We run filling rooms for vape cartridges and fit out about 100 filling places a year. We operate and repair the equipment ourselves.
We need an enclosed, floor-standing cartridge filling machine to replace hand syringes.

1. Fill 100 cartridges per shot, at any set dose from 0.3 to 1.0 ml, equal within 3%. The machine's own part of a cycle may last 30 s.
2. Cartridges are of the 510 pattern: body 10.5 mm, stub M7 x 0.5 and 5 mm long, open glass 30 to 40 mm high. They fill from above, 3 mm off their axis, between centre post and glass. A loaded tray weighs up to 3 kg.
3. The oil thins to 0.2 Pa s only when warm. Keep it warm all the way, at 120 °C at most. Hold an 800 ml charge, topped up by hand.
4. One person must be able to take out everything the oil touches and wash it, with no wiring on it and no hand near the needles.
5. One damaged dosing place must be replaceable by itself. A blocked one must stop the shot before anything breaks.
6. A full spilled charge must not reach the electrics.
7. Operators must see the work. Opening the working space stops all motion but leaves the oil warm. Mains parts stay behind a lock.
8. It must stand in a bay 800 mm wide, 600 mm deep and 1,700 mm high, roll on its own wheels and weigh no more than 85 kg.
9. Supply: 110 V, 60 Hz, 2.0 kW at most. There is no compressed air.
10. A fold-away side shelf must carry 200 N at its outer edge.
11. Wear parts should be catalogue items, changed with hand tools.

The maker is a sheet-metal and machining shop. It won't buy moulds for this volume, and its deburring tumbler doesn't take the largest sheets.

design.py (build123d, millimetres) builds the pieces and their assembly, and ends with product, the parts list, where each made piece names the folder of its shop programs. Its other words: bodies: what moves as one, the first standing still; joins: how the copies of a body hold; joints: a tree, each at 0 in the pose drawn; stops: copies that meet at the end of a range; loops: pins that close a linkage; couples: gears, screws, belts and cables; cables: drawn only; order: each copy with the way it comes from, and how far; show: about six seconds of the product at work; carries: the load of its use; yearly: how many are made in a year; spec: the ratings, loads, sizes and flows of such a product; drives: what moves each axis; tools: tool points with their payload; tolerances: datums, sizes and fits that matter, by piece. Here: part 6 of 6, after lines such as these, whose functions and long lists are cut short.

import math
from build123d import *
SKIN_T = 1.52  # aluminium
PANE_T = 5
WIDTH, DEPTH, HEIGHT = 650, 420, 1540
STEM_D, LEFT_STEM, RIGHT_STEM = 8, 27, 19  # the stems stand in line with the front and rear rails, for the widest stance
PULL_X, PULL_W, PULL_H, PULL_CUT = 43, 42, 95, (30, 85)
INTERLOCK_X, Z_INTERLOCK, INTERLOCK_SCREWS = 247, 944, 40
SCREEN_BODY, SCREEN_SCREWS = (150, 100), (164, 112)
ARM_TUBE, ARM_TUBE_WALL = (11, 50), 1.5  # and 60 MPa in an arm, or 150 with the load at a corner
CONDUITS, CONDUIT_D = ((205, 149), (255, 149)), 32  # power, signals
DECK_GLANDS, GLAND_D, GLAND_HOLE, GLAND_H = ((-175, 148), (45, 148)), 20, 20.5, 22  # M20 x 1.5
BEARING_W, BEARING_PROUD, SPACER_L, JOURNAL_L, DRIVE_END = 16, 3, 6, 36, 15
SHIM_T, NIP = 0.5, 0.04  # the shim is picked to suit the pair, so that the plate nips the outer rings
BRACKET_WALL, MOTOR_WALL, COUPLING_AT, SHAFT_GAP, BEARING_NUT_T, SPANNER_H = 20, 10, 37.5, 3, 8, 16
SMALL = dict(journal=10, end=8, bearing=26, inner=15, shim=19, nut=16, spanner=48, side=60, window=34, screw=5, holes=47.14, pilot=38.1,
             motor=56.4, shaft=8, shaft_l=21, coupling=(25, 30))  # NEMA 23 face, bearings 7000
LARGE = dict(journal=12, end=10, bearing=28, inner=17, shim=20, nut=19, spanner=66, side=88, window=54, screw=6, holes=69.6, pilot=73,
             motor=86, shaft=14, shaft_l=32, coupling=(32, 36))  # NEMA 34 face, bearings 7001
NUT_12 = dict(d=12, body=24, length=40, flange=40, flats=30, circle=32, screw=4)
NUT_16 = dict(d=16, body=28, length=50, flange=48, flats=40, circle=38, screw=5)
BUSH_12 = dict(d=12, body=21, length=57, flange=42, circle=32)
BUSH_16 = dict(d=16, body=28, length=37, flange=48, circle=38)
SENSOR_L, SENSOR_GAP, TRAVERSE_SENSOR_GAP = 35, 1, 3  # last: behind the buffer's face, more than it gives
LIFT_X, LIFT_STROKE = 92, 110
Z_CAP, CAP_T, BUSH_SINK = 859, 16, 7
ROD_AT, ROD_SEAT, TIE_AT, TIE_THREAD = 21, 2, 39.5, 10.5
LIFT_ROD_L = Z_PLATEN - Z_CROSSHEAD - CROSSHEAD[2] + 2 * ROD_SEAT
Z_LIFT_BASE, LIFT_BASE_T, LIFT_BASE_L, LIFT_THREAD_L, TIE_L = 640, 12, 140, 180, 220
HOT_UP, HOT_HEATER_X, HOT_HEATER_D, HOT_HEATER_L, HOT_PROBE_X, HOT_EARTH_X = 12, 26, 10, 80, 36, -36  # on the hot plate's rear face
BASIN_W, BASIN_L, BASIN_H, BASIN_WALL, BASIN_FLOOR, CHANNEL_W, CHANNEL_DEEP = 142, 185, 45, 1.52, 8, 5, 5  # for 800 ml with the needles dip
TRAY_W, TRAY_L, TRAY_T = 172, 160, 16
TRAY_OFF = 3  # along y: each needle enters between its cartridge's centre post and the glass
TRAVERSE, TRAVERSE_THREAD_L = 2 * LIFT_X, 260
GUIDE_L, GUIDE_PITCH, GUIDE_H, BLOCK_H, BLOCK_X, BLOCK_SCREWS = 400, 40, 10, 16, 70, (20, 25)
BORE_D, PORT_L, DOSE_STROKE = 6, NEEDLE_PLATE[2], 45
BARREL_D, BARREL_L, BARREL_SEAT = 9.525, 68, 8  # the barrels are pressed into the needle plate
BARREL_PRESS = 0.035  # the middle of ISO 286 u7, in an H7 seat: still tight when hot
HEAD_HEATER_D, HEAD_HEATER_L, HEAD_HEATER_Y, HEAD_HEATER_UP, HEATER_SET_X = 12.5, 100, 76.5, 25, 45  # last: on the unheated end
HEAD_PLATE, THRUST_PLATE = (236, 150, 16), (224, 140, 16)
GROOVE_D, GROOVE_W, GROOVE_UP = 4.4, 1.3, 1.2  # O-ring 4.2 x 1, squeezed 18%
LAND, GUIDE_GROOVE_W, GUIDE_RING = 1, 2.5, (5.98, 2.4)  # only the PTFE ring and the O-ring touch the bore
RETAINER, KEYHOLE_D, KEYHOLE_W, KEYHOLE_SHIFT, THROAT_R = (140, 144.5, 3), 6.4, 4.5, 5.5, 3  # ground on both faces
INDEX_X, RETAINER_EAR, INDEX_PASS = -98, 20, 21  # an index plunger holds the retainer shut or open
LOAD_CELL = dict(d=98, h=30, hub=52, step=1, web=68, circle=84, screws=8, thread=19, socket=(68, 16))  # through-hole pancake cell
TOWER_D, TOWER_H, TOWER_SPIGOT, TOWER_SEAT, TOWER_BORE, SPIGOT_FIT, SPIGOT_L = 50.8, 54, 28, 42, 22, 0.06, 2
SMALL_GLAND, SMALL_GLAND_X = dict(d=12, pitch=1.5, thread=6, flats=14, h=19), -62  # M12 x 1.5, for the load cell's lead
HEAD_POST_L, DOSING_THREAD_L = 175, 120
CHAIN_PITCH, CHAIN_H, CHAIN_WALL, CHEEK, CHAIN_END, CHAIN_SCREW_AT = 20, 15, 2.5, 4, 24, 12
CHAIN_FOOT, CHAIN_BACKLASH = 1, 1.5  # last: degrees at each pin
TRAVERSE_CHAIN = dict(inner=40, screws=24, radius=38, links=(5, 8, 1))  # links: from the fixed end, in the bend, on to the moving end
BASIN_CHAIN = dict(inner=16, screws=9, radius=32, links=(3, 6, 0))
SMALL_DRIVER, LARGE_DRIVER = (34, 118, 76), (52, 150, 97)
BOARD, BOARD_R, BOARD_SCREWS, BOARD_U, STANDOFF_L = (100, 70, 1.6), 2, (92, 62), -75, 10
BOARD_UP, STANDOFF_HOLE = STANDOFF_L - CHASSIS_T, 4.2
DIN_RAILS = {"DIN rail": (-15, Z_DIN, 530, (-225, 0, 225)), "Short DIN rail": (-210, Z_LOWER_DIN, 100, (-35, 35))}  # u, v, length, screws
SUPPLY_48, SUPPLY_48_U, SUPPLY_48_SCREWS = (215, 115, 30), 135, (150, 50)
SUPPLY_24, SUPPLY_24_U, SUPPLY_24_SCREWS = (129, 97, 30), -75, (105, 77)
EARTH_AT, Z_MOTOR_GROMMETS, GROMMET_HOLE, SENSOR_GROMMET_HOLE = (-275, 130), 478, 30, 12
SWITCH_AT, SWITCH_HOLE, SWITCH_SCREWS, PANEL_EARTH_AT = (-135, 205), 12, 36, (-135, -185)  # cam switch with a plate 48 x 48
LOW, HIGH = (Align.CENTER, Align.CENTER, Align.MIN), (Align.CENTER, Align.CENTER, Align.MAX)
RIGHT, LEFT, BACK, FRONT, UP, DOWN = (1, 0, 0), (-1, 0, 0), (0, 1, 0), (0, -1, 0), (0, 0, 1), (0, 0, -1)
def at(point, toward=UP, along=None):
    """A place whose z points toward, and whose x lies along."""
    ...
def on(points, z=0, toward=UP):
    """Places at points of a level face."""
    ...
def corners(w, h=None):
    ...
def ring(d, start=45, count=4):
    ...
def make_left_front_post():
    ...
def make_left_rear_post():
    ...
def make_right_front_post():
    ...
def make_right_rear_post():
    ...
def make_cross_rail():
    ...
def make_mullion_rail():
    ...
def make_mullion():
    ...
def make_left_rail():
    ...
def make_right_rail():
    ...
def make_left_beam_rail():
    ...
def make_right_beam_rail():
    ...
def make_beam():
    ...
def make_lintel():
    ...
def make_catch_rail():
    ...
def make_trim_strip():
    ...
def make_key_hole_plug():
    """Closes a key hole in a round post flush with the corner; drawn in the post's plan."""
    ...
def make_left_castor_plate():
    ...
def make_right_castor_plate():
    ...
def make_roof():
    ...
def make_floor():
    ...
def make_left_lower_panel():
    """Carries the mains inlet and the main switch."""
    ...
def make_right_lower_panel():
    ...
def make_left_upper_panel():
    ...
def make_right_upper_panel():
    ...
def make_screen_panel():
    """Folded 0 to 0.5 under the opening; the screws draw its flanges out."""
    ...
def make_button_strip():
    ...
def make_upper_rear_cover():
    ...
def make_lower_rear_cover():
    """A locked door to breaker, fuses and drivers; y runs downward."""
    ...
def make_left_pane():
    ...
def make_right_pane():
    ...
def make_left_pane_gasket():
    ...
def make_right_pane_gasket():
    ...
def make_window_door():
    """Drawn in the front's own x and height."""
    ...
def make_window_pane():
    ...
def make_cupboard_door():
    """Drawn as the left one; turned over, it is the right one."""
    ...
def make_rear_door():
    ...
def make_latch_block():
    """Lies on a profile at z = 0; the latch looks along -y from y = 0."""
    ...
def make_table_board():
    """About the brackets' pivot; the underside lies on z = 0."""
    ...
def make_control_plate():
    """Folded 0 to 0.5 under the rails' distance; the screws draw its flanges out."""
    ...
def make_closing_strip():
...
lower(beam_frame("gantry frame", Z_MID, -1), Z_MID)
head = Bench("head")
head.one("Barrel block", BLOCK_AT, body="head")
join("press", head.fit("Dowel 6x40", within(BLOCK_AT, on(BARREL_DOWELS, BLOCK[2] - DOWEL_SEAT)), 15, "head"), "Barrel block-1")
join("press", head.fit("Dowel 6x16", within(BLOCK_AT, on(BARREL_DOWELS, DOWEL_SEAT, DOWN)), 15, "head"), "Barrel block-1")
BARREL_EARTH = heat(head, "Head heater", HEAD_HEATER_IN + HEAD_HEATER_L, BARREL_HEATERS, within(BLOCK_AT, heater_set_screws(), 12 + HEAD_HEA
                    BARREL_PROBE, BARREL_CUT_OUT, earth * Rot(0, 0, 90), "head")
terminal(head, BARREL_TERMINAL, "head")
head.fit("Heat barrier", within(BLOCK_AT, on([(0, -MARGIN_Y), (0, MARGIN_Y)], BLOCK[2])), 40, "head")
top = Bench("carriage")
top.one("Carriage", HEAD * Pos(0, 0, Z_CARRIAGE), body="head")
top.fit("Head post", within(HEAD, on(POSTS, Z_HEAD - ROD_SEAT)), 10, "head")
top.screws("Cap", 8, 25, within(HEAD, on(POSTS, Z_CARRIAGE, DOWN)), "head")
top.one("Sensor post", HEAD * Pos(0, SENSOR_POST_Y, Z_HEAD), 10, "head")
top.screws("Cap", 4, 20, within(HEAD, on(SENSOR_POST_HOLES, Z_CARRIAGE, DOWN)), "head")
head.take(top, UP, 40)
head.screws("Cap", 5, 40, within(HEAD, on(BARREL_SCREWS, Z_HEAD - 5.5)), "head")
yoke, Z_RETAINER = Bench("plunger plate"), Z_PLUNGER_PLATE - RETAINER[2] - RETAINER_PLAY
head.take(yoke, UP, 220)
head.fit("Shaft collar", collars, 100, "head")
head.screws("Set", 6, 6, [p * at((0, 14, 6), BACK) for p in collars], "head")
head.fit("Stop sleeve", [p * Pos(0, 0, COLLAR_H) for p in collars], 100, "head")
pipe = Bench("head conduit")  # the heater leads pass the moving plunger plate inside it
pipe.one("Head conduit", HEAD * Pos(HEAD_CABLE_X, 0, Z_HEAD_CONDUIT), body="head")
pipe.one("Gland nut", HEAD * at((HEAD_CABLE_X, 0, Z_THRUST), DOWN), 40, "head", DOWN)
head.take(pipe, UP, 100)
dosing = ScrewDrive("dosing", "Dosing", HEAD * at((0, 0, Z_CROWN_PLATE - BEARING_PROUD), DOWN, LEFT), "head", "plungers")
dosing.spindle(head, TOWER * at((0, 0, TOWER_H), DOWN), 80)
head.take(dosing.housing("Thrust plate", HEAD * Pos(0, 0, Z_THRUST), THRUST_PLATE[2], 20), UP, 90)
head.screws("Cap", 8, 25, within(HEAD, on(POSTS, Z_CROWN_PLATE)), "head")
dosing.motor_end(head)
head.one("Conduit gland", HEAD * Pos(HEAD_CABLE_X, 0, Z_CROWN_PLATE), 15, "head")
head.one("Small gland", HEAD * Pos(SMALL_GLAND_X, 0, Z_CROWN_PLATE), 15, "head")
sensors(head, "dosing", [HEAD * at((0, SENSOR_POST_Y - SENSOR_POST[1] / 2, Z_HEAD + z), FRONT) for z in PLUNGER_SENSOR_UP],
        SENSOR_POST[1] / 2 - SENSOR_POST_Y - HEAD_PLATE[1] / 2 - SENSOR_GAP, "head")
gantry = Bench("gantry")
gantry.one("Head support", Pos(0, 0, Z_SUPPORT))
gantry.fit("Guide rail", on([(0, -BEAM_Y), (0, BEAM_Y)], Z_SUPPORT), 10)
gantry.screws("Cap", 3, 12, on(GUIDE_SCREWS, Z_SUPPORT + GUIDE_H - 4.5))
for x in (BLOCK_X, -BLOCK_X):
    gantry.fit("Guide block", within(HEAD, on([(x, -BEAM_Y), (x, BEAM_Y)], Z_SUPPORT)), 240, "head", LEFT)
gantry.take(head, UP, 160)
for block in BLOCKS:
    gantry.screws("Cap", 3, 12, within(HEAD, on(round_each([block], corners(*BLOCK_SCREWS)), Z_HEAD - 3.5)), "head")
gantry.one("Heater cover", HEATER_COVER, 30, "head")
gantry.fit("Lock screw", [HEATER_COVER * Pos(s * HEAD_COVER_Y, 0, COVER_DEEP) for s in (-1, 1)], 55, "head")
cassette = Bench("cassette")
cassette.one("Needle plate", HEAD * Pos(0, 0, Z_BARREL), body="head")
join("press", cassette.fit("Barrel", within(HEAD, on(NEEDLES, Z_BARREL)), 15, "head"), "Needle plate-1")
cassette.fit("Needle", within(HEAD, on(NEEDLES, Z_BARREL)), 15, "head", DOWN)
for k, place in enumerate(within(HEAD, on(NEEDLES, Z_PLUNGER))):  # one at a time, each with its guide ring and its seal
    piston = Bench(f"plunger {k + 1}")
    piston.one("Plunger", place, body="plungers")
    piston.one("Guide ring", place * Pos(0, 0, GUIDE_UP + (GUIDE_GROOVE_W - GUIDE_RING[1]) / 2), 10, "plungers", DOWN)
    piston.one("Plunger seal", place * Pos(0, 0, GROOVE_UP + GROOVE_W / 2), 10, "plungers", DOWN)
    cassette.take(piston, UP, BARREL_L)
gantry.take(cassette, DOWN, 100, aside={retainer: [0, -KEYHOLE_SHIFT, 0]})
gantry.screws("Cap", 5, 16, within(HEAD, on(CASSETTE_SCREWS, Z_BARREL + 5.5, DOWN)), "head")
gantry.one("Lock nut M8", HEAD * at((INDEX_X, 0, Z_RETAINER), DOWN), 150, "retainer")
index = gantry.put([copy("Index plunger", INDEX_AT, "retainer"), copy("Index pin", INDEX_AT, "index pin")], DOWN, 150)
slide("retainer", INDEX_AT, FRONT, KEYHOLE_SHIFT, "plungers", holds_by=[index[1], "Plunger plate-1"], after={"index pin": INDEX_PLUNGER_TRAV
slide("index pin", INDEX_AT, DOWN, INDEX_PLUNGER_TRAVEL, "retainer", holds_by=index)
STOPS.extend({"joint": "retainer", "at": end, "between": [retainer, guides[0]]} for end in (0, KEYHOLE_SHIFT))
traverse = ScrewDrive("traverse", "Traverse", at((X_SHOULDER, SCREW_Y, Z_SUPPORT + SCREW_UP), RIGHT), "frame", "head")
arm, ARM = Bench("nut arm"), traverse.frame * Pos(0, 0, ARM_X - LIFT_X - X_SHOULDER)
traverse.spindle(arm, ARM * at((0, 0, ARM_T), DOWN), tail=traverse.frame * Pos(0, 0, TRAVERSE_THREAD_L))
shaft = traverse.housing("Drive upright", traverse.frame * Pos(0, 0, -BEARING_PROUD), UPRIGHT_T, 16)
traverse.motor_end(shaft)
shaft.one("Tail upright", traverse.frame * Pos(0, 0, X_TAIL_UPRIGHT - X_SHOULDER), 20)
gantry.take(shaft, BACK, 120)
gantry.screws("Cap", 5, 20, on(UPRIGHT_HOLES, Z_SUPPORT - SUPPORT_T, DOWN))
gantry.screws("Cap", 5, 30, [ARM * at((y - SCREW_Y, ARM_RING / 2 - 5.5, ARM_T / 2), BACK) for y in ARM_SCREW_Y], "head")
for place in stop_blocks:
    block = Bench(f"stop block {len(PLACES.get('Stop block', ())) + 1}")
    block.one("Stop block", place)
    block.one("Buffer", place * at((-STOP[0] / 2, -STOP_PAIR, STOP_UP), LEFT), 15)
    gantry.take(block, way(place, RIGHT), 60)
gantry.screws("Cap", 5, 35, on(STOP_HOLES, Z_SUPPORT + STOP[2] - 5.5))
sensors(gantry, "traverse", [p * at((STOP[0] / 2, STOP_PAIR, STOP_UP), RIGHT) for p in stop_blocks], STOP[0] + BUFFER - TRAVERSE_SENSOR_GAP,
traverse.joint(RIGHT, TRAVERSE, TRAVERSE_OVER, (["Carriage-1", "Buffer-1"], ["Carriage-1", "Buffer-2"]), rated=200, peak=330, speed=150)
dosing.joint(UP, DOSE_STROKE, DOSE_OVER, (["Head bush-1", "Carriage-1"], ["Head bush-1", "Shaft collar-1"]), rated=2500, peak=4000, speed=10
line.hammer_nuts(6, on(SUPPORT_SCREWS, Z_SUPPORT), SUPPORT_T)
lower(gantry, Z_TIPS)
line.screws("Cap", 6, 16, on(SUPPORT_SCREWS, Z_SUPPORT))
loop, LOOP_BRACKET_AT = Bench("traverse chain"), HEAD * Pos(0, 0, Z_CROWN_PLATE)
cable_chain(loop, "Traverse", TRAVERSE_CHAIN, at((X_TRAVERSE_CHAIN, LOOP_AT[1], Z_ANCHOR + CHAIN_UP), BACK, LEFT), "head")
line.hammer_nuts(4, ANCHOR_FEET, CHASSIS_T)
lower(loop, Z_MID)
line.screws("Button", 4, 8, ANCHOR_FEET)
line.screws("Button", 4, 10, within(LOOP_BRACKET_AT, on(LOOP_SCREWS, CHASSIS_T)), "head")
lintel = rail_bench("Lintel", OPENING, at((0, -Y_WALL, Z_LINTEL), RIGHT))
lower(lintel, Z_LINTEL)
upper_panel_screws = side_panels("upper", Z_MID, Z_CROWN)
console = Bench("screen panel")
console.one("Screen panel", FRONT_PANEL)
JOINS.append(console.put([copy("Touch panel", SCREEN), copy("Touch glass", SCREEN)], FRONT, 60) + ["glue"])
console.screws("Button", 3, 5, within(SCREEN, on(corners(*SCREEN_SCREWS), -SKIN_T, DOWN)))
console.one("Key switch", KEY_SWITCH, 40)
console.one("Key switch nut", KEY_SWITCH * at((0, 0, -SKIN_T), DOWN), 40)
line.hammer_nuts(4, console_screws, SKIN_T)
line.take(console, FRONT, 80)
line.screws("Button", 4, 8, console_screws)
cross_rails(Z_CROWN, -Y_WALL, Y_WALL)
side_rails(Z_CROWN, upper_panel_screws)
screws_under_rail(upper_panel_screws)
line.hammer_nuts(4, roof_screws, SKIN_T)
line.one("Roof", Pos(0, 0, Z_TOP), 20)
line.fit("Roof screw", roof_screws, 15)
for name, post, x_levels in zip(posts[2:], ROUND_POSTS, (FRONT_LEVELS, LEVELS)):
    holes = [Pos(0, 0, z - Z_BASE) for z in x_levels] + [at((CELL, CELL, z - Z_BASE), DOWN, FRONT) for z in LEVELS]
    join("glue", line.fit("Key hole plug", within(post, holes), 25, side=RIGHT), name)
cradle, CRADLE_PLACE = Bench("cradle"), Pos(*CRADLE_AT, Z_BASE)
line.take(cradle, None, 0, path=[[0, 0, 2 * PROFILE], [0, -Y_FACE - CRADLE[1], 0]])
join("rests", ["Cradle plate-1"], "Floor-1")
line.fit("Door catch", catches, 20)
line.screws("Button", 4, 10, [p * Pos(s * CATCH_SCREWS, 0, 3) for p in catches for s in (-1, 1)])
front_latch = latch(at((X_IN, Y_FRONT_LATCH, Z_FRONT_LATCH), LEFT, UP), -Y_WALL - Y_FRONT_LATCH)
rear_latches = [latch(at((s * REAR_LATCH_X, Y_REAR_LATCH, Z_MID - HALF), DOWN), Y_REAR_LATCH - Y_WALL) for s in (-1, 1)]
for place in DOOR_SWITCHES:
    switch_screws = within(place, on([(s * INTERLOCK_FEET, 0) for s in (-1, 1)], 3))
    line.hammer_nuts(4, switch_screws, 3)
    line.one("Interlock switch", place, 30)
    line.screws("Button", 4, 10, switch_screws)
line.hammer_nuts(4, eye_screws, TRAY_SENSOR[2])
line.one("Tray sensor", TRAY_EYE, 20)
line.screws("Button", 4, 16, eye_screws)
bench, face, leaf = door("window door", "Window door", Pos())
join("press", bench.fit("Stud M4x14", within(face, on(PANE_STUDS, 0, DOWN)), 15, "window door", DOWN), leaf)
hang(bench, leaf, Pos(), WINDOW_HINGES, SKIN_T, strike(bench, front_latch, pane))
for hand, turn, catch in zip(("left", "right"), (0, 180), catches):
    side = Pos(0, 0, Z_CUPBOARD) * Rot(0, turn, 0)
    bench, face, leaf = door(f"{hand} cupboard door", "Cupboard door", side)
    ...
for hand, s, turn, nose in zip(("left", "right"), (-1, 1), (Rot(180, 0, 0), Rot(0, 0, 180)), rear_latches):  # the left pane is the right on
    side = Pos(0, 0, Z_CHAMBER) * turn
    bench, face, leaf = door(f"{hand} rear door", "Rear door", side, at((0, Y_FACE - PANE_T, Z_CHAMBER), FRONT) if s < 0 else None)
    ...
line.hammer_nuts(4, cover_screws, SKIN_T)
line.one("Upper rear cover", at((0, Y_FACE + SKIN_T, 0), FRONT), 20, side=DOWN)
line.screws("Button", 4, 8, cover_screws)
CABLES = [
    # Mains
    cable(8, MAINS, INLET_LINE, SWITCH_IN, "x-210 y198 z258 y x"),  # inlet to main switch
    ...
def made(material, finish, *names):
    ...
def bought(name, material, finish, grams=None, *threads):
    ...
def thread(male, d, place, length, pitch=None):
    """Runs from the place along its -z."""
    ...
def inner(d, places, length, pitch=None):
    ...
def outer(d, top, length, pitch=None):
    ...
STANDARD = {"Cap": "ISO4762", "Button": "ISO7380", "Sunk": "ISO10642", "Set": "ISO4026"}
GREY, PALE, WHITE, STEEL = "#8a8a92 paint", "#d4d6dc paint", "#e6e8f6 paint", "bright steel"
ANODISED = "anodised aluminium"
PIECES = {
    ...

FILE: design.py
    **made("aluminium 5052-H32", PALE, "Left lower panel", "Right lower panel", "Left upper panel", "Right upper panel", "Upper rear cover", "Lower rear cover", "Floor"),
    **made("aluminium 5052-H32", GREY, "Screen panel", "Window door", "Cupboard door"),
    **made("aluminium 5052-H32", WHITE, "Roof"),
    **made("aluminium 5052-H32", "aluminium", "Control plate", "Closing strip", "Loop bracket", "Loop anchor", "Coupling guard", "Chain hanger", "Chain post", "Basin seat", "Cradle screen"),
    **made("steel DC01", GREY, "Button strip"),
    **made("PC", "clear", "Window pane", "Left pane", "Right pane", "Rear door"),
    **made("PVC", "#b89a1c plastic", "Trim strip"),
    **made("TPE", "grey rubber", "Left pane gasket", "Right pane gasket"),
    **made("PA12", "#c4c4c2 plastic", "Key hole plug", "Latch block"),
    **made("plywood", "maple", "Table board"),
    **made("silicone", "grey rubber", "Deck pad"),
    **made("rubber FKM", "black rubber", "Box gasket"),
    **made("acetal (POM)", "#8c8a84 plastic", "Cartridge tray", "Drip pan"),
    **made("phenolic laminate", "#4a3c30 plastic", "Insulator", "Heat barrier", "Heater cover"),
    **made("stainless steel 304", "stainless steel", "Basin", "Basin wall", "Plunger", "Retainer"),
    **made("stainless steel 316", "stainless steel", "Barrel"),
    **made("stainless steel 303", "stainless steel", "Bearing spacer", "Dosing spacer", "Tray pin", "Tray guide"),
    **made("FR4", "green plastic", "Interface board"),
    **made("aluminium 6061-T6", ANODISED, "Stop sleeve"),
    **{name: {"bought": f"{STANDARD[name.split()[0]]} {name.split()[-1]}"} for name in PLACES if " screw M" in name},
    **{f"Nut M{d}": {"bought": f"ISO4032 M{d}"} for d in (4, 5)},
    **{f"Washer M{d}": {"bought": f"ISO7089 M{d}"} for d in (4, 5)},
    **{f"Nylon nut M{d}": {"bought": f"ISO10511 M{d}"} for d in (3, 4)},
    "Lock nut M8": {"bought": "ISO4035 M8x1"},
    **{f"Dowel 6x{length}": {"bought": f"ISO2338 6x{length}"} for length in (16, 40)},
    **{f"Hammer nut M{d}": bought(f"hammer nut for profile 30, slot 8, M{d}, steel", "steel", "zinc steel", 3.6,
                                  *inner(d, [Pos(0, 0, HAMMER["rib"])], HAMMER["rib"] + HAMMER["thick"])) for d in (4, 6)},
    "Hinge screw": {"bought": "ISO10642 M4x8", "finish": "blackened steel"},
    "Roof screw": {"bought": "ISO7380 M4x8", "finish": WHITE},
    "Earth stud": {"bought": "ISO7380 M4x16"},
    "Clinch nut M4": {"bought": "CLINCH M4"},
    "Insert M4": {"bought": f"INSERT M4x{PANE_T}"},
    "Wood screw 4x20": {"bought": "WOOD 4x20"},
    "Tie rod": {"bought": f"ROD M5x{TIE_L}"},
    "Stud M4x14": {"bought": "STUD M4x14", "finish": GREY},
    "Standoff": {"bought": f"STANDOFF M3x{STANDOFF_L}"},
    "Plunger seal": {"bought": "ORING 4.2x1", "material": "rubber FKM"},  # 90 Shore A
    "Tail bearing inner": {"bought": "BEARING 608"},
    "Tail bearing outer": {"bought": "BEARING 608"},
}

PIECES["Column cap"]["threads"] = inner(5, on(corners(2 * TIE_AT), -CAP_T, DOWN), TIE_THREAD)
PIECES["Retainer"]["threads"] = inner(8, on([(INDEX_X, 0)], RETAINER[2]), RETAINER[2], 1)
PIECES["Thrust plate"]["threads"] = inner(SMALL_GLAND["d"], on([(SMALL_GLAND_X, 0)], THRUST_PLATE[2]), THRUST_PLATE[2], SMALL_GLAND["pitch"])
for kind, name in (("Castor", "swivel castor, stem 50 x 18, M8 x 15, polyurethane tread, 60 kg"), ("Brake castor", "swivel castor, stem 50 x 18, M8 x 15, polyurethane tread, brake, 60 kg")):
    PIECES[f"{kind} head"] = bought(name, "steel", "zinc steel", 37, outer(STEM_D, CASTOR["stem"], CASTOR["stem"]))
    PIECES[f"{kind} fork"] = bought(name, "steel", "zinc steel" if kind == "Castor" else "blackened steel", 72)
    PIECES[f"{kind} wheel"] = bought(name, "polyurethane rubber", "black rubber", 32)
for end in ("Front", "Rear"):
    for part, grams in (("leg", 345), ("strut", 185), ("arm", 800)):
        PIECES[f"{end} bracket {part}"] = bought(f"folding shelf bracket with locking strut, 560 x 620, arm {ARM_TUBE[1]} wide, {end.lower()} hand, 30 kg", "steel", "zinc steel", grams)
for kind, (drive, nut, motor, lead) in SCREW_DRIVES.items():
    length = {"Lift": LIFT_THREAD_L, "Traverse": TRAVERSE_THREAD_L, "Dosing": DOSING_THREAD_L}[kind]
    name = f"ball screw and nut {nut['d']} x {lead}, thread {length} long"
    PIECES[f"{kind} ball screw"] = bought(name, "bearing steel", STEEL, None, outer(drive["journal"], -20, JOURNAL_L - 20, 1))
    PIECES[f"{kind} ball nut"] = bought(name, "bearing steel", "grey steel")
for kind, name, case, rotor in (("Lift", "closed-loop stepper motor NEMA 23, 1.2 N m, 48 V 3 A, with encoder and 24 V power-off brake", 850, 200),
                                ("Traverse", "closed-loop stepper motor NEMA 23, 1.2 N m, 48 V 3 A, with encoder", 600, 200),
                                ("Dosing", "closed-loop stepper motor NEMA 34, 4.5 N m, 48 V 6 A, with encoder", 1800, 600)):
    PIECES[f"{kind} motor"], PIECES[f"{kind} rotor"] = bought(name, "steel", "black paint", case), bought(name, "steel", STEEL, rotor)
for size, drive, number, grams, torque in (("Drive", SMALL, 7000, 19, 2), ("Dosing", LARGE, 7001, 21, 6)):
    name = f"angular-contact ball bearings {number}, sealed, matched pair, {drive['journal']} x {drive['bearing']} x {BEARING_W}"
    PIECES[f"{size} bearings outer"], PIECES[f"{size} bearings inner"] = bought(name, "bearing steel", STEEL, 1.5 * grams), bought(name, "bearing steel", STEEL, grams / 2)
    PIECES[f"{size} shim"] = bought(f"shim ring {drive['shim']} x {drive['bearing']} x {SHIM_T}, steel, DIN 988", "steel", STEEL)
    PIECES[f"Bearing nut M{drive['journal']}"] = bought(f"precision lock nut for a ball screw, M{drive['journal']}x1, {drive['nut']} across flats, with set screw and brass pad", "steel",
                                                       "blackened steel", None, *inner(drive["journal"], [Pos(0, 0, BEARING_NUT_T)], BEARING_NUT_T, 1))
    d, length = drive["coupling"]
    PIECES[f"{size} coupling"] = bought(f"flexible shaft coupling {d} x {length}, bores {drive['end']} and {drive['shaft']}, {torque} N m", "aluminium", "aluminium", None,
                                        *[thread(False, 4, p * Pos(0, 0, d / 2 - p.position.Y), d / 2 - p.position.Y - 0.5) for p in coupling_screws(drive)])
for kind, chain, grams in (("Traverse", TRAVERSE_CHAIN, 5), ("Basin", BASIN_CHAIN, 3.5)):
    name = f"cable chain, inside {CHAIN_H - 2 * CHAIN_WALL:g} x {chain['inner']}, least bend radius {chain['radius']}, {sum(chain['links'])} links, with end brackets and their cable clamps"
    PIECES[f"{kind} chain link"] = bought(name, "PA6-GF30", "black plastic", grams)
    for end in ("fixed", "moving"):
        PIECES[f"{kind} chain {end} end"] = bought(name, "steel", "blackened steel", None, *inner(3, chain_end_screws(chain, end == "moving"), CHAIN_FOOT + CHAIN_WALL))
FUSE = "rail fuse holder with fuse 10 x 38"
for name, grams, text in (("PLC", 450, "PLC 24 V 8 W, 24 inputs, 16 outputs, 4 pulse axes, 2 analogue inputs 0 to 10 V"), ("Temperature module", 200, "temperature module 24 V 2 W, 4 probes, 2 outputs"),
                          ("Safety relay", 300, "two-channel safety relay 24 V 3 W, with two circuits"), ("Terminal row", 220, "row of rail terminals 20 A, for 48 V, 24 V and 0 V"),
                          ("Control fuse", 60, f"{FUSE}, 4 A, and neutral link"), ("Head fuse", 60, f"{FUSE}, 10 A"), ("Basin fuse", 60, f"{FUSE}, 10 A"),
                          ("Contactor", 360, "contactor 25 A, 3 poles, coil 24 V"), ("Main breaker", 230, "residual-current circuit breaker with overcurrent trip (RCBO), 2 poles, 20 A, 30 mA"),
                          ("Mains terminals", 70, "row of rail terminals 20 A, for both heaters' live and neutral"), ("Earth terminals", 110, "row of green and yellow earth (PE) rail terminals, 2.5 mm2")):
    PIECES[name] = bought(text, "PA6", "light grey plastic", grams)

RAIL, HINGE, LATCH = f"profile rail and carriage miniature 15, standard, {GUIDE_L} long, 4.61 kN", "angle hinge for profile, die-cast, 44 long", "magnetic push latch 10 x 50, drill-in, with strike"
START, STOP_BUTTON = "green start button for a 22 mm hole, spring return, 1 NO", "emergency stop button 22 mm, 32 mm head, twist release, 2 NC"
CATCH, OPERATOR = "magnetic catch 46 x 16, 30 N, with steel plate", "padlockable operator for a rotary switch, knob and front plate 48 x 48"

INDEX_NAME, LOCK_NAME = "index plunger M8x1, pin 4, travel 4, no rest position", "quarter-turn lock 22, for a square key, with friction spring"
RING = "crimp ring terminal M4, blue, 1.5-2.5 mm2"
TOUCH, FAN_NAME, INTERLOCK_NAME = "touch screen panel 6 inch, 24 V 6 W", "fan 120 x 25, 24 V 3 W", "coded magnetic safety switch 24 V, 2 NC"
PIECES.update({
    "Hinge frame leaf": bought(HINGE, "zinc", "#d8d8d4 paint"),
    "Hinge door leaf": bought(HINGE, "zinc", "#d8d8d4 paint"),
    "Door pull": bought(f"recessed snap-in pull {PULL_W} x {PULL_H}", "ABS", "#3a3a3c plastic"),
    "Door catch": bought(CATCH, "ABS", "white plastic", 14),
    "Catch plate": bought(CATCH, "steel", "zinc steel"),
    "Latch barrel": bought(LATCH, "ABS", "light grey plastic", 5),
    "Latch plunger": bought(LATCH, "ABS", "light grey plastic", 2),
    "Latch strike": bought(LATCH, "steel", "zinc steel", 2),
    "Grommet": bought(f"rubber grommet for hole {GROMMET_HOLE}, panel 2.3", "rubber", "black rubber"),
    "Sensor grommet": bought(f"rubber grommet for hole {SENSOR_GROMMET_HOLE}, panel 2.3", "rubber", "black rubber"),
    "Cable gland": bought("cable gland M20x1.5, long thread, IP68, with O-ring and a four-hole seal for leads of 3 to 5", "brass", "nickel", 42, outer(GLAND_D, 0, GLAND_THREAD, 1.5)),
    "Conduit gland": bought("cable gland with inside thread M20x1.5, with a four-hole seal for leads of 3 to 5", "brass", "nickel", 36,
                            *inner(GLAND_D, [at((0, 0, 0), DOWN)], CONDUIT_IN + 2, 1.5)),
    "Small gland": bought("brass cable gland M12 x 1.5, cable 3 to 6.5 mm, IP68", "brass", "nickel", 15, outer(SMALL_GLAND["d"], 0, SMALL_GLAND["thread"], SMALL_GLAND["pitch"])),
    "Gland nut": bought("gland lock nut M20x1.5", "brass", "nickel", None, *inner(GLAND_D, [Pos(0, 0, GLAND_NUT_T)], GLAND_NUT_T, 1.5)),
    "Head conduit": bought("aluminium conduit M20, threaded end", "aluminium", "aluminium", None, outer(GLAND_D, HEAD_CONDUIT_L, 35, 1.5)),
    "Large washer M4": bought("large or penny washer ISO7093 M4, 12 x 1, zinc steel", "steel", "zinc steel"),
    "Shoulder screw": bought("shoulder screw 4 x 6, M3, 12.9", "alloy steel 12.9", "blackened steel", 1.7, outer(3, -SHOULDER_SCREW_NECKW, SHOULDER_SCREW_B - SHOULDER_SCREW_NECKW)),
    "Index plunger": bought(INDEX_NAME, "zinc steel", "zinc steel", 6, outer(8, -1, INDEX_PLUNGER_THREAD - 1, 1)),
    "Index pin": bought(INDEX_NAME, "steel pin, blackened, with a pa6 knob", "black", 6),
    "Lock barrel": bought(LOCK_NAME, "zinc", "chrome", None, outer(22, -1, LOCK_GRIP - 1.4, 1.5)),
    "Lock tongue": bought(LOCK_NAME, "steel", "zinc steel"),
    "Door stop": bought("door stop for profile, slot 8", "PA6", "black plastic"),
    "Conduit": bought("aluminium conduit M32, threaded end", "aluminium", "aluminium", None, outer(CONDUIT_D, 30, 30, 1.5)),
    "Conduit nut": bought("conduit lock nut M32x1.5", "aluminium", "aluminium", None, *inner(CONDUIT_D, [Pos(0, 0, 5)], 5, 1.5)),
    "Lift bush": bought("linear ball bush 12 x 21 x 57, long, flanged, sealed", "bearing steel", STEEL, 100),
    "Head bush": bought("linear ball bush 16 x 28 x 37, flanged, 774 N", "bearing steel", STEEL, 120),
    "Lift rod": bought(f"hardened linear shaft 12 g6 x {LIFT_ROD_L:g}, hard-chromed, both ends tapped M6", "hardened shaft steel", "chrome", None,
                       *inner(6, [at((0, 0, LIFT_ROD_L)), at((0, 0, 0), DOWN)], 15)),
    "Head post": bought(f"hardened linear shaft 16 g6 x {HEAD_POST_L}, hard-chromed, both ends tapped M8", "hardened shaft steel", "chrome", None,
                        *inner(8, [at((0, 0, HEAD_POST_L)), at((0, 0, 0), DOWN)], 20)),
    "Shaft collar": bought("shaft collar 16 x 28 x 12, DIN 705", "steel", "blackened steel", None, *inner(6, [at((0, 14, 6), BACK)], 6)),
    "Guide rail": bought(RAIL, "bearing steel", STEEL, 424),
    "Guide block": bought(RAIL, "bearing steel", STEEL, 59, *inner(3, on(corners(*BLOCK_SCREWS), BLOCK_H), 4)),
    "Buffer": bought("polyurethane end buffer, 90 Shore A, 15 across and 15 high, stud M4 x 10", "polyurethane rubber", "black rubber", 8, outer(4, 0, 10)),
    "Needle": bought("blunt dispensing needle 16 gauge, M5 hub with captive PTFE gasket", "stainless steel 316", "stainless steel", None, outer(5, PORT_L - 1, PORT_L - 1)),
    "Guide ring": {**bought(f"split piston guide ring, PTFE, food grade, {BORE_D} x {GROOVE_D} x {GUIDE_RING[1]}", "PTFE", "white plastic"), "flexible": True},
    "Load cell": bought(f"through-hole pancake load cell 5 kN, push and pull, {LOAD_CELL['d']} x {LOAD_CELL['h']}, bore {TOWER_BORE}, with amplifier 24 V 1 W, 0 to 10 V, 1 kHz", "aluminium", "aluminium", 520,
                        *inner(5, on(ring(NUT_16["circle"]), LOAD_CELL["h"]), LOAD_CELL["thread"])),
    "Sealing screw": bought("countersunk sealing lock screw M4 x 40, A2, hexagon socket with a pin, head as ISO 10642 with an FKM O-ring under it", "stainless steel 304", "stainless steel", None, outer(4, -2.5, 37.5)),
    "Lock screw": bought("socket head lock screw M4 x 50, A2, hexagon socket with a pin", "stainless steel 304", "stainless steel", None, outer(4, -30, 20)),
    "Head heater": bought(f"cartridge heater {HEAD_HEATER_D} x {HEAD_HEATER_L}, 110 V 400 W", "stainless steel 304", "stainless steel", 55),
    "Basin heater": bought(f"cartridge heater {HOT_HEATER_D} x {HOT_HEATER_L}, 110 V 300 W", "stainless steel 304", "stainless steel", 33),
    "Probe": bought("screw-in temperature sensor Pt100, M5", "stainless steel 304", "stainless steel", 5, outer(5, 0, 8)),
    "Cut-out": bought("bimetal disc thermostat KSD301, thermal cut-out 105 C +-5, opens when hot, 250 V 10 A", "aluminium", "aluminium", 6),
    "Heater terminal": bought("porcelain terminal block, 2 poles, 250 V 16 A", "ceramic", "white plastic", 14),
    "Earth lug": bought("crimp ring terminal M4, bent 90 degrees, nickel, 1.5-2.5 mm2", "copper, tinned", "tin"),
    "Proximity sensor": bought("inductive proximity sensor M8x1, 24 V, flush, 2 mm on any metal", "brass", "nickel", 12, outer(8, SENSOR_L, SENSOR_L, 1)),
    "Traverse sensor": bought("inductive proximity sensor M8x1, 24 V, not flush, 6 mm on any metal", "brass", "nickel", 12, outer(8, SENSOR_L, SENSOR_L, 1)),
    "Tray sensor": bought("photoelectric sensor 24 V with background suppression, set to 110 mm", "ABS", "black plastic", 15),
    "Interlock switch": bought(INTERLOCK_NAME, "PA6", "#3c3c3c plastic", 70),
    "Interlock key": bought("coded magnet actuator for a safety switch", "PA6", "#3c3c3c plastic", 45, *inner(4, on([(0, -INTERLOCK_SCREWS), (0, INTERLOCK_SCREWS)]), INTERLOCK[2])),
    "Start barrel": bought(START, "PA6", "chrome", 12, outer(22, -1, 13, 1.5)),
    "Start button": bought(START, "PC", "#1fa83a plastic", 2.5),
    "Stop barrel": bought(STOP_BUTTON, "PA6", "chrome", 12, outer(22, -1, 13, 1.5)),
    "Stop button": bought(STOP_BUTTON, "PC", "#c81e22 plastic", 8),
    "Button nut": bought("thin panel nut M22x1.5, hexagon 27, 3 thick, brass", "brass", "nickel", None, *inner(22, [Pos(0, 0, 3)], 3, 1.5)),
    "Contact block": bought("clip-on contact block for a 22 mm push button, 10 A", "PA6", "grey plastic", 25),
    "Key switch": bought("panel key switch 19 mm, 2 positions, maintained, 1 NO", "brass", "brass", 35, outer(19, -1, 14, 1)),
    "Key switch nut": bought("thin panel nut M19x1, hexagon 22, 3 thick, brass", "brass", "brass", None, *inner(19, [Pos(0, 0, 3)], 3, 1)),
    "Touch panel": bought(TOUCH, "ABS", "#4a4a4c plastic", 430, *inner(3, on(corners(*SCREEN_SCREWS), 0, DOWN), 4.5)),
    "Touch glass": bought(TOUCH, "glass", "#7c7e7a plastic", 25),
    **{name: bought(f"top-hat rail 35 x 7.5, {size[2]} long", "steel", "zinc steel") for name, size in DIN_RAILS.items()},
    "Stepper driver": bought("closed-loop stepper driver 48 V 5 A, with safe torque off", "aluminium", "black paint", 280),
    "Dosing driver": bought("closed-loop stepper driver 48 V 8 A, with safe torque off", "aluminium", "black paint", 580),
    "Motor supply": bought("enclosed power supply 110 V to 48 V, 350 W", "aluminium", "aluminium", 760, *inner(4, on(corners(*SUPPLY_48_SCREWS), 0, DOWN), 5)),
    "Control supply": bought("enclosed power supply 110 V to 24 V, 108 W", "aluminium", "aluminium", 340, *inner(3, on(corners(*SUPPLY_24_SCREWS), 0, DOWN), 5)),
    "Heater relay": bought("solid-state relay 25 A, control 24 V, finger-safe terminals", "PA6", "black plastic", 100),
    "Mains inlet": bought("IEC inlet C20 with mains filter, 250 V 20 A, flanged", "PA6", "black plastic", 130),
    "Inlet boot": bought("insulating boot for the terminals of an IEC inlet C20", "rubber", "black rubber"),
    "Main switch housing": bought("rotary main switch 20 A, 0-1, 2 poles, shrouded terminals", "PA6", "black plastic", 90, *inner(4, on(corners(SWITCH_SCREWS), -SKIN_T), 9)),
    "Main switch plate": bought(OPERATOR, "PA6", "yellow plastic", 10),
    "Main switch knob": bought(OPERATOR, "PA6", "#c81e22 plastic", 14),
    "Fan frame": bought(FAN_NAME, "PBT-GF30", "black plastic", 101),
    "Fan rotor": bought(FAN_NAME, "PBT-GF30", "black plastic", 70),
    "Fan guard": bought("wire fan guard 120", "steel", "chrome"),
    "Ring terminal": bought(RING, "copper, tinned", "tin", 0.74),
    "Ring terminal sleeve": bought(RING, "pvc", "blue plastic", 0.09),
    "Spring washer M4": bought("spring lock washer M4, DIN 127 B, 4.1 x 7.6 x 0.9", "zinc steel", "zinc steel"),
    "Fan filter": bought("fan guard with filter mat 120", "ABS", "black plastic", 30),
})


def copies(piece, shape):
    return [place * shape for place in PLACES[piece]]


if __name__ == "__main__":
    assembly = Compound(children=[
        *copies("Left front post", make_left_front_post()),  # Left front post
        *copies("Left rear post", make_left_rear_post()),  # Left rear post
        *copies("Right front post", make_right_front_post()),  # Right front post
        *copies("Right rear post", make_right_rear_post()),  # Right rear post
        *copies("Cross rail", make_cross_rail()),  # Cross rail
        *copies("Left rail", make_left_rail()),  # Left rail
        *copies("Right rail", make_right_rail()),  # Right rail
        *copies("Left castor plate", make_left_castor_plate()),  # Left castor plate
        *copies("Right castor plate", make_right_castor_plate()),  # Right castor plate
        *copies("Floor", make_floor()),  # Floor
        *copies("Table board", make_table_board()),  # Table board
        *copies("Control plate", make_control_plate()),  # Control plate
        *copies("Closing strip", make_closing_strip()),  # Closing strip
        *copies("Interface board", make_interface_board()),  # Interface board
        *copies("Left lower panel", make_left_lower_panel()),  # Left lower panel
        *copies("Right lower panel", make_right_lower_panel()),  # Right lower panel
        *copies("Catch rail", make_catch_rail()),  # Catch rail
        *copies("Button strip", make_button_strip()),  # Button strip
        *copies("Left beam rail", make_left_beam_rail()),  # Left beam rail
        *copies("Right beam rail", make_right_beam_rail()),  # Right beam rail
        *copies("Beam", make_beam()),  # Beam
        *copies("Left pane gasket", make_left_pane_gasket()),  # Left pane gasket
        *copies("Right pane gasket", make_right_pane_gasket()),  # Right pane gasket
        *copies("Mullion", make_mullion()),  # Mullion
        *copies("Mullion rail", make_mullion_rail()),  # Mullion rail
        *copies("Deck", make_deck()),  # Deck
        *copies("Deck rim", make_deck_rim()),  # Deck rim
        *copies("Crosshead", make_crosshead()),  # Crosshead
        *copies("Motor bracket", make_motor_bracket()),  # Motor bracket
        *copies("Lift base", make_lift_base()),  # Lift base
        *copies("Bearing spacer", make_bearing_spacer()),  # Bearing spacer
        *copies("Column", make_column()),  # Column
        *copies("Column cap", make_column_cap()),  # Column cap
        *copies("Pillar", make_pillar()),  # Pillar
        *copies("Coupling guard", make_coupling_guard()),  # Coupling guard
        *copies("Deck pad", make_deck_pad()),  # Deck pad
        *copies("Basin platen", make_basin_platen()),  # Basin platen
        *copies("Tray platen", make_tray_platen()),  # Tray platen
        *copies("Insulator", make_insulator()),  # Insulator
        *copies("Box gasket", make_box_gasket()),  # Box gasket
        *copies("Hot plate", make_hot_plate()),  # Hot plate
        *copies("Basin", make_basin()),  # Basin
        *copies("Basin wall", make_basin_wall()),  # Basin wall
        *copies("Basin seat", make_basin_seat()),  # Basin seat

        *copies("Chain hanger", make_chain_hanger()),  # Chain hanger
        *copies("Chain post", make_chain_post()),  # Chain post
        *copies("Skirt", make_skirt()),  # Skirt
        *copies("Tray nest", make_tray_nest()),  # Tray nest
        *copies("Tray pin", make_tray_pin()),  # Tray pin
        *copies("Tray guide", make_tray_guide()),  # Tray guide
        *copies("Cartridge tray", make_cartridge_tray()),  # Cartridge tray
        *copies("Cradle plate", make_cradle_plate()),  # Cradle plate
        *copies("Cradle post", make_cradle_post()),  # Cradle post
        *copies("Cradle screen", make_cradle_screen()),  # Cradle screen
        *copies("Drip pan", make_drip_pan()),  # Drip pan
        *copies("Left pane", make_left_pane()),  # Left pane
        *copies("Right pane", make_right_pane()),  # Right pane
        *copies("Barrel block", make_barrel_block()),  # Barrel block
        *copies("Needle plate", make_needle_plate()),  # Needle plate
        *copies("Barrel", make_barrel()),  # Barrel
        *copies("Heat barrier", make_heat_barrier()),  # Heat barrier
        *copies("Carriage", make_carriage()),  # Carriage
        *copies("Sensor post", make_sensor_post()),  # Sensor post
        *copies("Plunger", make_plunger()),  # Plunger
        *copies("Retainer", make_retainer()),  # Retainer
        *copies("Plunger plate", make_plunger_plate()),  # Plunger plate
        *copies("Nut tower", make_nut_tower()),  # Nut tower
        *copies("Stop sleeve", make_stop_sleeve()),  # Stop sleeve
        *copies("Dosing bracket", make_dosing_bracket()),  # Dosing bracket
        *copies("Thrust plate", make_thrust_plate()),  # Thrust plate
        *copies("Dosing spacer", make_dosing_spacer()),  # Dosing spacer
        *copies("Loop bracket", make_loop_bracket()),  # Loop bracket
        *copies("Head support", make_head_support()),  # Head support
        *copies("Heater cover", make_heater_cover()),  # Heater cover
        *copies("Nut arm", make_nut_arm()),  # Nut arm
        *copies("Drive upright", make_drive_upright()),  # Drive upright
        *copies("Tail upright", make_tail_upright()),  # Tail upright
        *copies("Stop block", make_stop_block()),  # Stop block
        *copies("Loop anchor", make_loop_anchor()),  # Loop anchor
        *copies("Lintel", make_lintel()),  # Lintel
        *copies("Trim strip", make_trim_strip()),  # Trim strip
        *copies("Left upper panel", make_left_upper_panel()),  # Left upper panel
        *copies("Right upper panel", make_right_upper_panel()),  # Right upper panel
        *copies("Screen panel", make_screen_panel()),  # Screen panel
        *copies("Roof", make_roof()),  # Roof
        *copies("Key hole plug", make_key_hole_plug()),  # Key hole plug
        *copies("Latch block", make_latch_block()),  # Latch block
        *copies("Window door", make_window_door()),  # Window door
        *copies("Window pane", make_window_pane()),  # Window pane
        *copies("Cupboard door", make_cupboard_door()),  # Cupboard door
        *copies("Rear door", make_rear_door()),  # Rear door
        *copies("Lower rear cover", make_lower_rear_cover()),  # Lower rear cover
        *copies("Upper rear cover", make_upper_rear_cover()),  # Upper rear cover
        *copies("Castor head", make_castor_head()),  # Castor head
        *copies("Castor fork", make_castor_fork()),  # Castor fork
        *copies("Castor wheel", make_castor_wheel()),  # Castor wheel
        *copies("Brake castor head", make_castor_head()),  # Brake castor head
        *copies("Brake castor fork", make_castor_fork(brake=True)),  # Brake castor fork
        *copies("Brake castor wheel", make_castor_wheel()),  # Brake castor wheel
        *copies("Front bracket leg", make_bracket_leg(1)),  # Front bracket leg
        *copies("Front bracket strut", make_bracket_strut(1)),  # Front bracket strut
        *copies("Front bracket arm", make_bracket_arm(1)),  # Front bracket arm
        *copies("Rear bracket leg", make_bracket_leg(-1)),  # Rear bracket leg
        *copies("Rear bracket strut", make_bracket_strut(-1)),  # Rear bracket strut
        *copies("Rear bracket arm", make_bracket_arm(-1)),  # Rear bracket arm
        *copies("Wood screw 4x20", make_wood_screw(4, 20)),  # Wood screw 4x20
        *copies("Clinch nut M4", make_clinch_nut()),  # Clinch nut M4
        *copies("Standoff", make_ring(3, STANDOFF_HOLE, STANDOFF_L)),  # Standoff
        *copies("Stepper driver", make_driver(SMALL_DRIVER)),  # Stepper driver
        *copies("Dosing driver", make_driver(LARGE_DRIVER)),  # Dosing driver
        *copies("Heater relay", make_heater_relay()),  # Heater relay
        *copies("Motor supply", make_supply(SUPPLY_48, SUPPLY_48_SCREWS, 4)),  # Motor supply
        *copies("Control supply", make_supply(SUPPLY_24, SUPPLY_24_SCREWS, 3)),  # Control supply
        *copies("DIN rail", make_din_rail("DIN rail")),  # DIN rail
        *copies("Short DIN rail", make_din_rail("Short DIN rail")),  # Short DIN rail
        *copies("PLC", make_module("PLC")),  # PLC
        *copies("Temperature module", make_module("Temperature module")),  # Temperature module
        *copies("Safety relay", make_module("Safety relay")),  # Safety relay
        *copies("Terminal row", make_module("Terminal row")),  # Terminal row
        *copies("Basin fuse", make_module("Basin fuse")),  # Basin fuse
        *copies("Head fuse", make_module("Head fuse")),  # Head fuse
        *copies("Contactor", make_module("Contactor")),  # Contactor
        *copies("Control fuse", make_module("Control fuse")),  # Control fuse
        *copies("Main breaker", make_module("Main breaker")),  # Main breaker
        *copies("Mains terminals", make_module("Mains terminals")),  # Mains terminals
        *copies("Earth terminals", make_module("Earth terminals")),  # Earth terminals
        *copies("Earth stud", make_button_screw(4, 16)),  # Earth stud
        *copies("Spring washer M4", make_ring(4.1, 7.6, SPRING_WASHER_T)),  # Spring washer M4
        *copies("Ring terminal", make_ring_terminal_terminal()),  # Ring terminal
        *copies("Ring terminal sleeve", make_ring_terminal_sleeve()),  # Ring terminal sleeve
        *copies("Grommet", make_grommet(GROMMET_HOLE)),  # Grommet
        *copies("Sensor grommet", make_grommet(SENSOR_GROMMET_HOLE)),  # Sensor grommet
        *copies("Start barrel", make_button_barrel()),  # Start barrel
        *copies("Start button", make_start_button()),  # Start button
        *copies("Button nut", make_nut(22, 27, 3)),  # Button nut
        *copies("Contact block", make_contact_block()),  # Contact block
        *copies("Stop barrel", make_button_barrel()),  # Stop barrel
        *copies("Stop button", make_stop_head()),  # Stop button
        *copies("Lift rod", make_guide_shaft(BUSH_12["d"], LIFT_ROD_L, 6)),  # Lift rod
        *copies("Lift ball nut", make_ball_nut(NUT_12)),  # Lift ball nut
        *copies("Lift ball screw", make_ball_screw(NUT_12, SMALL, LIFT_THREAD_L)),  # Lift ball screw
        *copies("Drive bearings outer", make_bearing_pair(SMALL, outer=True)),  # Drive bearings outer
        *copies("Drive bearings inner", make_bearing_pair(SMALL, outer=False)),  # Drive bearings inner
        *copies("Bearing nut M10", make_bearing_nut(SMALL)),  # Bearing nut M10
        *copies("Drive shim", make_ring(SMALL["shim"], SMALL["bearing"] - 0.1, SHIM_T)),  # Drive shim
        *copies("Drive coupling", make_coupling(SMALL)),  # Drive coupling
        *copies("Lift motor", make_motor_case(SMALL, LIFT_MOTOR)),  # Lift motor
        *copies("Lift rotor", make_motor_rotor(SMALL, LIFT_MOTOR)),  # Lift rotor
        *copies("Tie rod", make_pin(5, TIE_L, align=HIGH)),  # Tie rod
        *copies("Lift bush", make_ball_bush(BUSH_12, 0)),  # Lift bush
        *copies("Washer M5", make_ring(5.3, 10, 1)),  # Washer M5
        *copies("Proximity sensor", make_proximity_sensor()),  # Proximity sensor
        *copies("Lock nut M8", make_nut(8, 13, 4)),  # Lock nut M8
        *copies("Dowel 6x16", make_pin(6, 16)),  # Dowel 6x16
        *copies("Basin heater", make_cartridge_heater(HOT_HEATER_D, HOT_HEATER_L)),  # Basin heater
        *copies("Probe", make_probe()),  # Probe
        *copies("Cut-out", make_cut_out()),  # Cut-out
        *copies("Heater terminal", make_heater_terminal()),  # Heater terminal
        *copies("Sealing screw", make_sunk_screw(4, 40, pin=True)),  # Sealing screw
        *copies("Earth lug", make_earth_lug()),  # Earth lug
        *copies("Cable gland", make_gland()),  # Cable gland
        *copies("Conduit gland", make_gland(female=True)),  # Conduit gland
        *copies("Small gland", make_small_gland()),  # Small gland
        *copies("Gland nut", make_nut(GLAND_D, GLAND_FLATS, GLAND_NUT_T)),  # Gland nut
        *copies("Head conduit", make_conduit(GLAND_D, HEAD_CONDUIT_L)),  # Head conduit
        *copies("Basin chain link", make_chain_link(BASIN_CHAIN)),  # Basin chain link
        *copies("Basin chain fixed end", make_chain_end(BASIN_CHAIN, moving=False)),  # Basin chain fixed end
        *copies("Basin chain moving end", make_chain_end(BASIN_CHAIN, moving=True)),  # Basin chain moving end
        *copies("Traverse chain link", make_chain_link(TRAVERSE_CHAIN)),  # Traverse chain link
        *copies("Traverse chain fixed end", make_chain_end(TRAVERSE_CHAIN, moving=False)),  # Traverse chain fixed end
        *copies("Traverse chain moving end", make_chain_end(TRAVERSE_CHAIN, moving=True)),  # Traverse chain moving end
        *copies("Conduit", make_conduit(CONDUIT_D, CONDUIT_L)),  # Conduit
        *copies("Conduit nut", make_nut(CONDUIT_D, 41, 5)),  # Conduit nut
        *copies("Needle", make_needle()),  # Needle
        *copies("Dowel 6x40", make_pin(6, 40)),  # Dowel 6x40
        *copies("Head heater", make_cartridge_heater(HEAD_HEATER_D, HEAD_HEATER_L)),  # Head heater
        *copies("Head post", make_guide_shaft(BUSH_16["d"], HEAD_POST_L, 8)),  # Head post
        *copies("Plunger seal", make_plunger_seal()),  # Plunger seal
        *copies("Guide ring", make_guide_ring()),  # Guide ring
        *copies("Load cell", make_load_cell()),  # Load cell
        *copies("Shoulder screw", make_shoulder_screw_screw()),  # Shoulder screw
        *copies("Index plunger", make_index_plunger_body()),  # Index plunger
        *copies("Index pin", make_index_plunger_plunger()),  # Index pin
        *copies("Head bush", make_ball_bush(BUSH_16, 45)),  # Head bush
        *copies("Shaft collar", make_shaft_collar()),  # Shaft collar
        *copies("Dosing ball nut", make_ball_nut(NUT_16)),  # Dosing ball nut
        *copies("Dosing ball screw", make_ball_screw(NUT_16, LARGE, DOSING_THREAD_L)),  # Dosing ball screw
        *copies("Dosing bearings outer", make_bearing_pair(LARGE, outer=True)),  # Dosing bearings outer
        *copies("Dosing bearings inner", make_bearing_pair(LARGE, outer=False)),  # Dosing bearings inner
        *copies("Bearing nut M12", make_bearing_nut(LARGE)),  # Bearing nut M12
        *copies("Dosing shim", make_ring(LARGE["shim"], LARGE["bearing"] - 0.1, SHIM_T)),  # Dosing shim
        *copies("Dosing coupling", make_coupling(LARGE)),  # Dosing coupling
        *copies("Dosing motor", make_motor_case(LARGE, DOSING_MOTOR)),  # Dosing motor
        *copies("Dosing rotor", make_motor_rotor(LARGE, DOSING_MOTOR)),  # Dosing rotor
        *copies("Guide rail", make_guide_rail()),  # Guide rail
        *copies("Guide block", make_guide_block()),  # Guide block
        *copies("Traverse ball nut", make_ball_nut(NUT_12)),  # Traverse ball nut
        *copies("Traverse ball screw", make_ball_screw(NUT_12, SMALL, TRAVERSE_THREAD_L, tail=10)),  # Traverse ball screw
        *copies("Traverse motor", make_motor_case(SMALL, TRAVERSE_MOTOR)),  # Traverse motor
        *copies("Traverse rotor", make_motor_rotor(SMALL, TRAVERSE_MOTOR)),  # Traverse rotor
        *copies("Tail bearing inner", make_ring(8, 12.5, 7)),  # Tail bearing inner
        *copies("Tail bearing outer", make_ring(12.8, 22, 7)),  # Tail bearing outer
        *copies("Buffer", make_buffer()),  # Buffer
        *copies("Traverse sensor", make_proximity_sensor()),  # Traverse sensor
        *copies("Touch panel", make_touch_panel()),  # Touch panel
        *copies("Touch glass", make_touch_glass()),  # Touch glass
        *copies("Key switch", make_key_switch()),  # Key switch
        *copies("Key switch nut", make_nut(19, 22, 3)),  # Key switch nut
        *copies("Roof screw", make_button_screw(4, 8)),  # Roof screw
        *copies("Door catch", make_door_catch()),  # Door catch
        *copies("Latch barrel", make_latch_barrel()),  # Latch barrel
        *copies("Latch plunger", make_latch_plunger()),  # Latch plunger
        *copies("Interlock switch", make_interlock_switch()),  # Interlock switch
        *copies("Tray sensor", make_tray_sensor()),  # Tray sensor
        *copies("Door stop", make_door_stop()),  # Door stop
        *copies("Lock barrel", make_lock_barrel()),  # Lock barrel
        *copies("Lock tongue", make_lock_tongue()),  # Lock tongue
        *copies("Stud M4x14", make_pin(4, 14, 0.1)),  # Stud M4x14
        *copies("Washer M4", make_ring(4.3, 9, 0.8)),  # Washer M4
        *copies("Large washer M4", make_ring(4.3, 12, 1)),  # Large washer M4
        *copies("Nylon nut M4", make_nylon_nut(4, 7, 5)),  # Nylon nut M4
        *copies("Interlock key", make_interlock_key()),  # Interlock key
        *copies("Latch strike", make_latch_strike()),  # Latch strike
        *copies("Hinge door leaf", make_hinge_door_leaf()),  # Hinge door leaf
        *copies("Hinge frame leaf", make_hinge_frame_leaf()),  # Hinge frame leaf
        *copies("Hinge screw", make_sunk_screw(4, 8)),  # Hinge screw
        *copies("Door pull", make_door_pull()),  # Door pull
        *copies("Catch plate", make_catch_plate()),  # Catch plate
        *copies("Insert M4", make_insert()),  # Insert M4
        *copies("Fan frame", make_fan_frame()),  # Fan frame
        *copies("Fan rotor", make_fan_rotor()),  # Fan rotor
        *copies("Fan filter", make_fan_filter()),  # Fan filter
        *copies("Fan guard", make_fan_guard()),  # Fan guard
        *copies("Mains inlet", make_mains_inlet()),  # Mains inlet
        *copies("Inlet boot", make_inlet_boot()),  # Inlet boot
        *copies("Nylon nut M3", make_nylon_nut(3, 5.5, 4)),  # Nylon nut M3
        *copies("Main switch housing", make_main_switch_housing()),  # Main switch housing
        *copies("Main switch plate", make_main_switch_plate()),  # Main switch plate
        *copies("Main switch knob", make_main_switch_knob()),  # Main switch knob
        *copies("Button screw M3x10", make_button_screw(3, 10)),  # Button screw M3x10
        *copies("Button screw M3x5", make_button_screw(3, 5)),  # Button screw M3x5
        *copies("Button screw M3x6", make_button_screw(3, 6)),  # Button screw M3x6
        *copies("Button screw M4x10", make_button_screw(4, 10)),  # Button screw M4x10
        *copies("Button screw M4x12", make_button_screw(4, 12)),  # Button screw M4x12
        *copies("Button screw M4x16", make_button_screw(4, 16)),  # Button screw M4x16
        *copies("Button screw M4x40", make_button_screw(4, 40)),  # Button screw M4x40
        *copies("Button screw M4x6", make_button_screw(4, 6)),  # Button screw M4x6
        *copies("Button screw M4x8", make_button_screw(4, 8)),  # Button screw M4x8
        *copies("Button screw M6x10", make_button_screw(6, 10)),  # Button screw M6x10
        *copies("Button screw M8x20", make_button_screw(8, 20)),  # Button screw M8x20
        *copies("Cap screw M3x12", make_cap_screw(3, 12)),  # Cap screw M3x12
        *copies("Cap screw M3x6", make_cap_screw(3, 6)),  # Cap screw M3x6
        *copies("Cap screw M4x10", make_cap_screw(4, 10)),  # Cap screw M4x10
        *copies("Cap screw M4x12", make_cap_screw(4, 12)),  # Cap screw M4x12
        *copies("Cap screw M4x16", make_cap_screw(4, 16)),  # Cap screw M4x16
        *copies("Cap screw M4x20", make_cap_screw(4, 20)),  # Cap screw M4x20
        *copies("Lock screw", make_cap_screw(4, 50, pin=True)),  # Lock screw
        *copies("Cap screw M5x16", make_cap_screw(5, 16)),  # Cap screw M5x16
        *copies("Cap screw M5x20", make_cap_screw(5, 20)),  # Cap screw M5x20
        *copies("Cap screw M5x30", make_cap_screw(5, 30)),  # Cap screw M5x30
        *copies("Cap screw M5x35", make_cap_screw(5, 35)),  # Cap screw M5x35
        *copies("Cap screw M5x40", make_cap_screw(5, 40)),  # Cap screw M5x40
        *copies("Cap screw M5x80", make_cap_screw(5, 80)),  # Cap screw M5x80
        *copies("Cap screw M6x16", make_cap_screw(6, 16)),  # Cap screw M6x16
        *copies("Cap screw M6x20", make_cap_screw(6, 20)),  # Cap screw M6x20
        *copies("Cap screw M6x25", make_cap_screw(6, 25)),  # Cap screw M6x25
        *copies("Cap screw M8x25", make_cap_screw(8, 25)),  # Cap screw M8x25
        *copies("Hammer nut M4", make_hammer_nut(4)),  # Hammer nut M4
        *copies("Hammer nut M6", make_hammer_nut(6)),  # Hammer nut M6
        *copies("Nut M4", make_nut(4, 7, 3.2)),  # Nut M4
        *copies("Nut M5", make_nut(5, 8, 4.7)),  # Nut M5
        *copies("Set screw M4x12", make_set_screw(4, 12)),  # Set screw M4x12
        *copies("Set screw M4x8", make_set_screw(4, 8)),  # Set screw M4x8
        *copies("Set screw M6x6", make_set_screw(6, 6)),  # Set screw M6x6
        *copies("Sunk screw M4x10", make_sunk_screw(4, 10)),  # Sunk screw M4x10
        *copies("Sunk screw M4x16", make_sunk_screw(4, 16)),  # Sunk screw M4x16
        *copies("Sunk screw M6x16", make_sunk_screw(6, 16)),  # Sunk screw M6x16
        *copies("Sunk screw M8x25", make_sunk_screw(8, 25)),  # Sunk screw M8x25
    ])

product = {
    "name": "Enclosed 100-needle cartridge filler",
    "yearly": 100,
    "pieces": PIECES,
    "tolerances": {"Barrel": {"features": [{"at": [(BARREL_SEAT + BARREL_PRESS) / 2, 0, PORT_L / 2], "size": "js7", "ra": 0.8}]}},
    "bodies": BODIES,
    "joins": JOINS,
    "joints": JOINTS,
    "stops": STOPS,
    "loops": LOOPS,
    "couples": COUPLES,
    "drives": DRIVES,
    "cables": CABLES,
    "tools": [{"on": "Cartridge tray-1", "at": [LIFT_X, TRAY_OFF, TRAY.position.Z + TRAY_T], "payload_kg": 3},
              {"on": "Basin-1", "at": [-LIFT_X, 0, BASIN.position.Z + BASIN_H / 2], "payload_kg": 1}],
    "carries": [{"on": ["Cartridge tray-1"], "newtons": 30}],
    "order": line.steps,
    "show": [{"move": {"window door": 100, "table": 90}, "seconds": 0.7}, {"move": {"window door": 0}, "seconds": 0.6},
             {"move": {"basin lift": LIFT_STROKE}, "seconds": 0.7}, {"move": {"dosing": DOSE_STROKE}, "seconds": 0.6},
             {"move": {"basin lift": 0}, "seconds": 0.6}, {"move": {"traverse": TRAVERSE}, "seconds": 0.7},
             {"move": {"tray lift": LIFT_STROKE}, "seconds": 0.7}, {"move": {"dosing": 0}, "seconds": 0.6},
             {"move": {"tray lift": 0}, "seconds": 0.6}, {"move": {"traverse": 0, "table": 0}, "seconds": 0.7}],
    "spec": {"size": [WIDTH, DEPTH, HEIGHT], "grams": 85000, "volts": 110, "watts": 2000,
             "work": [{"drive": "dosing screw", "by": "motor", "out": "dosing", "travel": DOSE_STROKE, "newtons": 2000, "rated": 4500}],
             "hot": {name: 120 for names in BODIES.values() for name in names if " heater-" in name}},  # set to 95 at most; the cut-outs open by 110
}
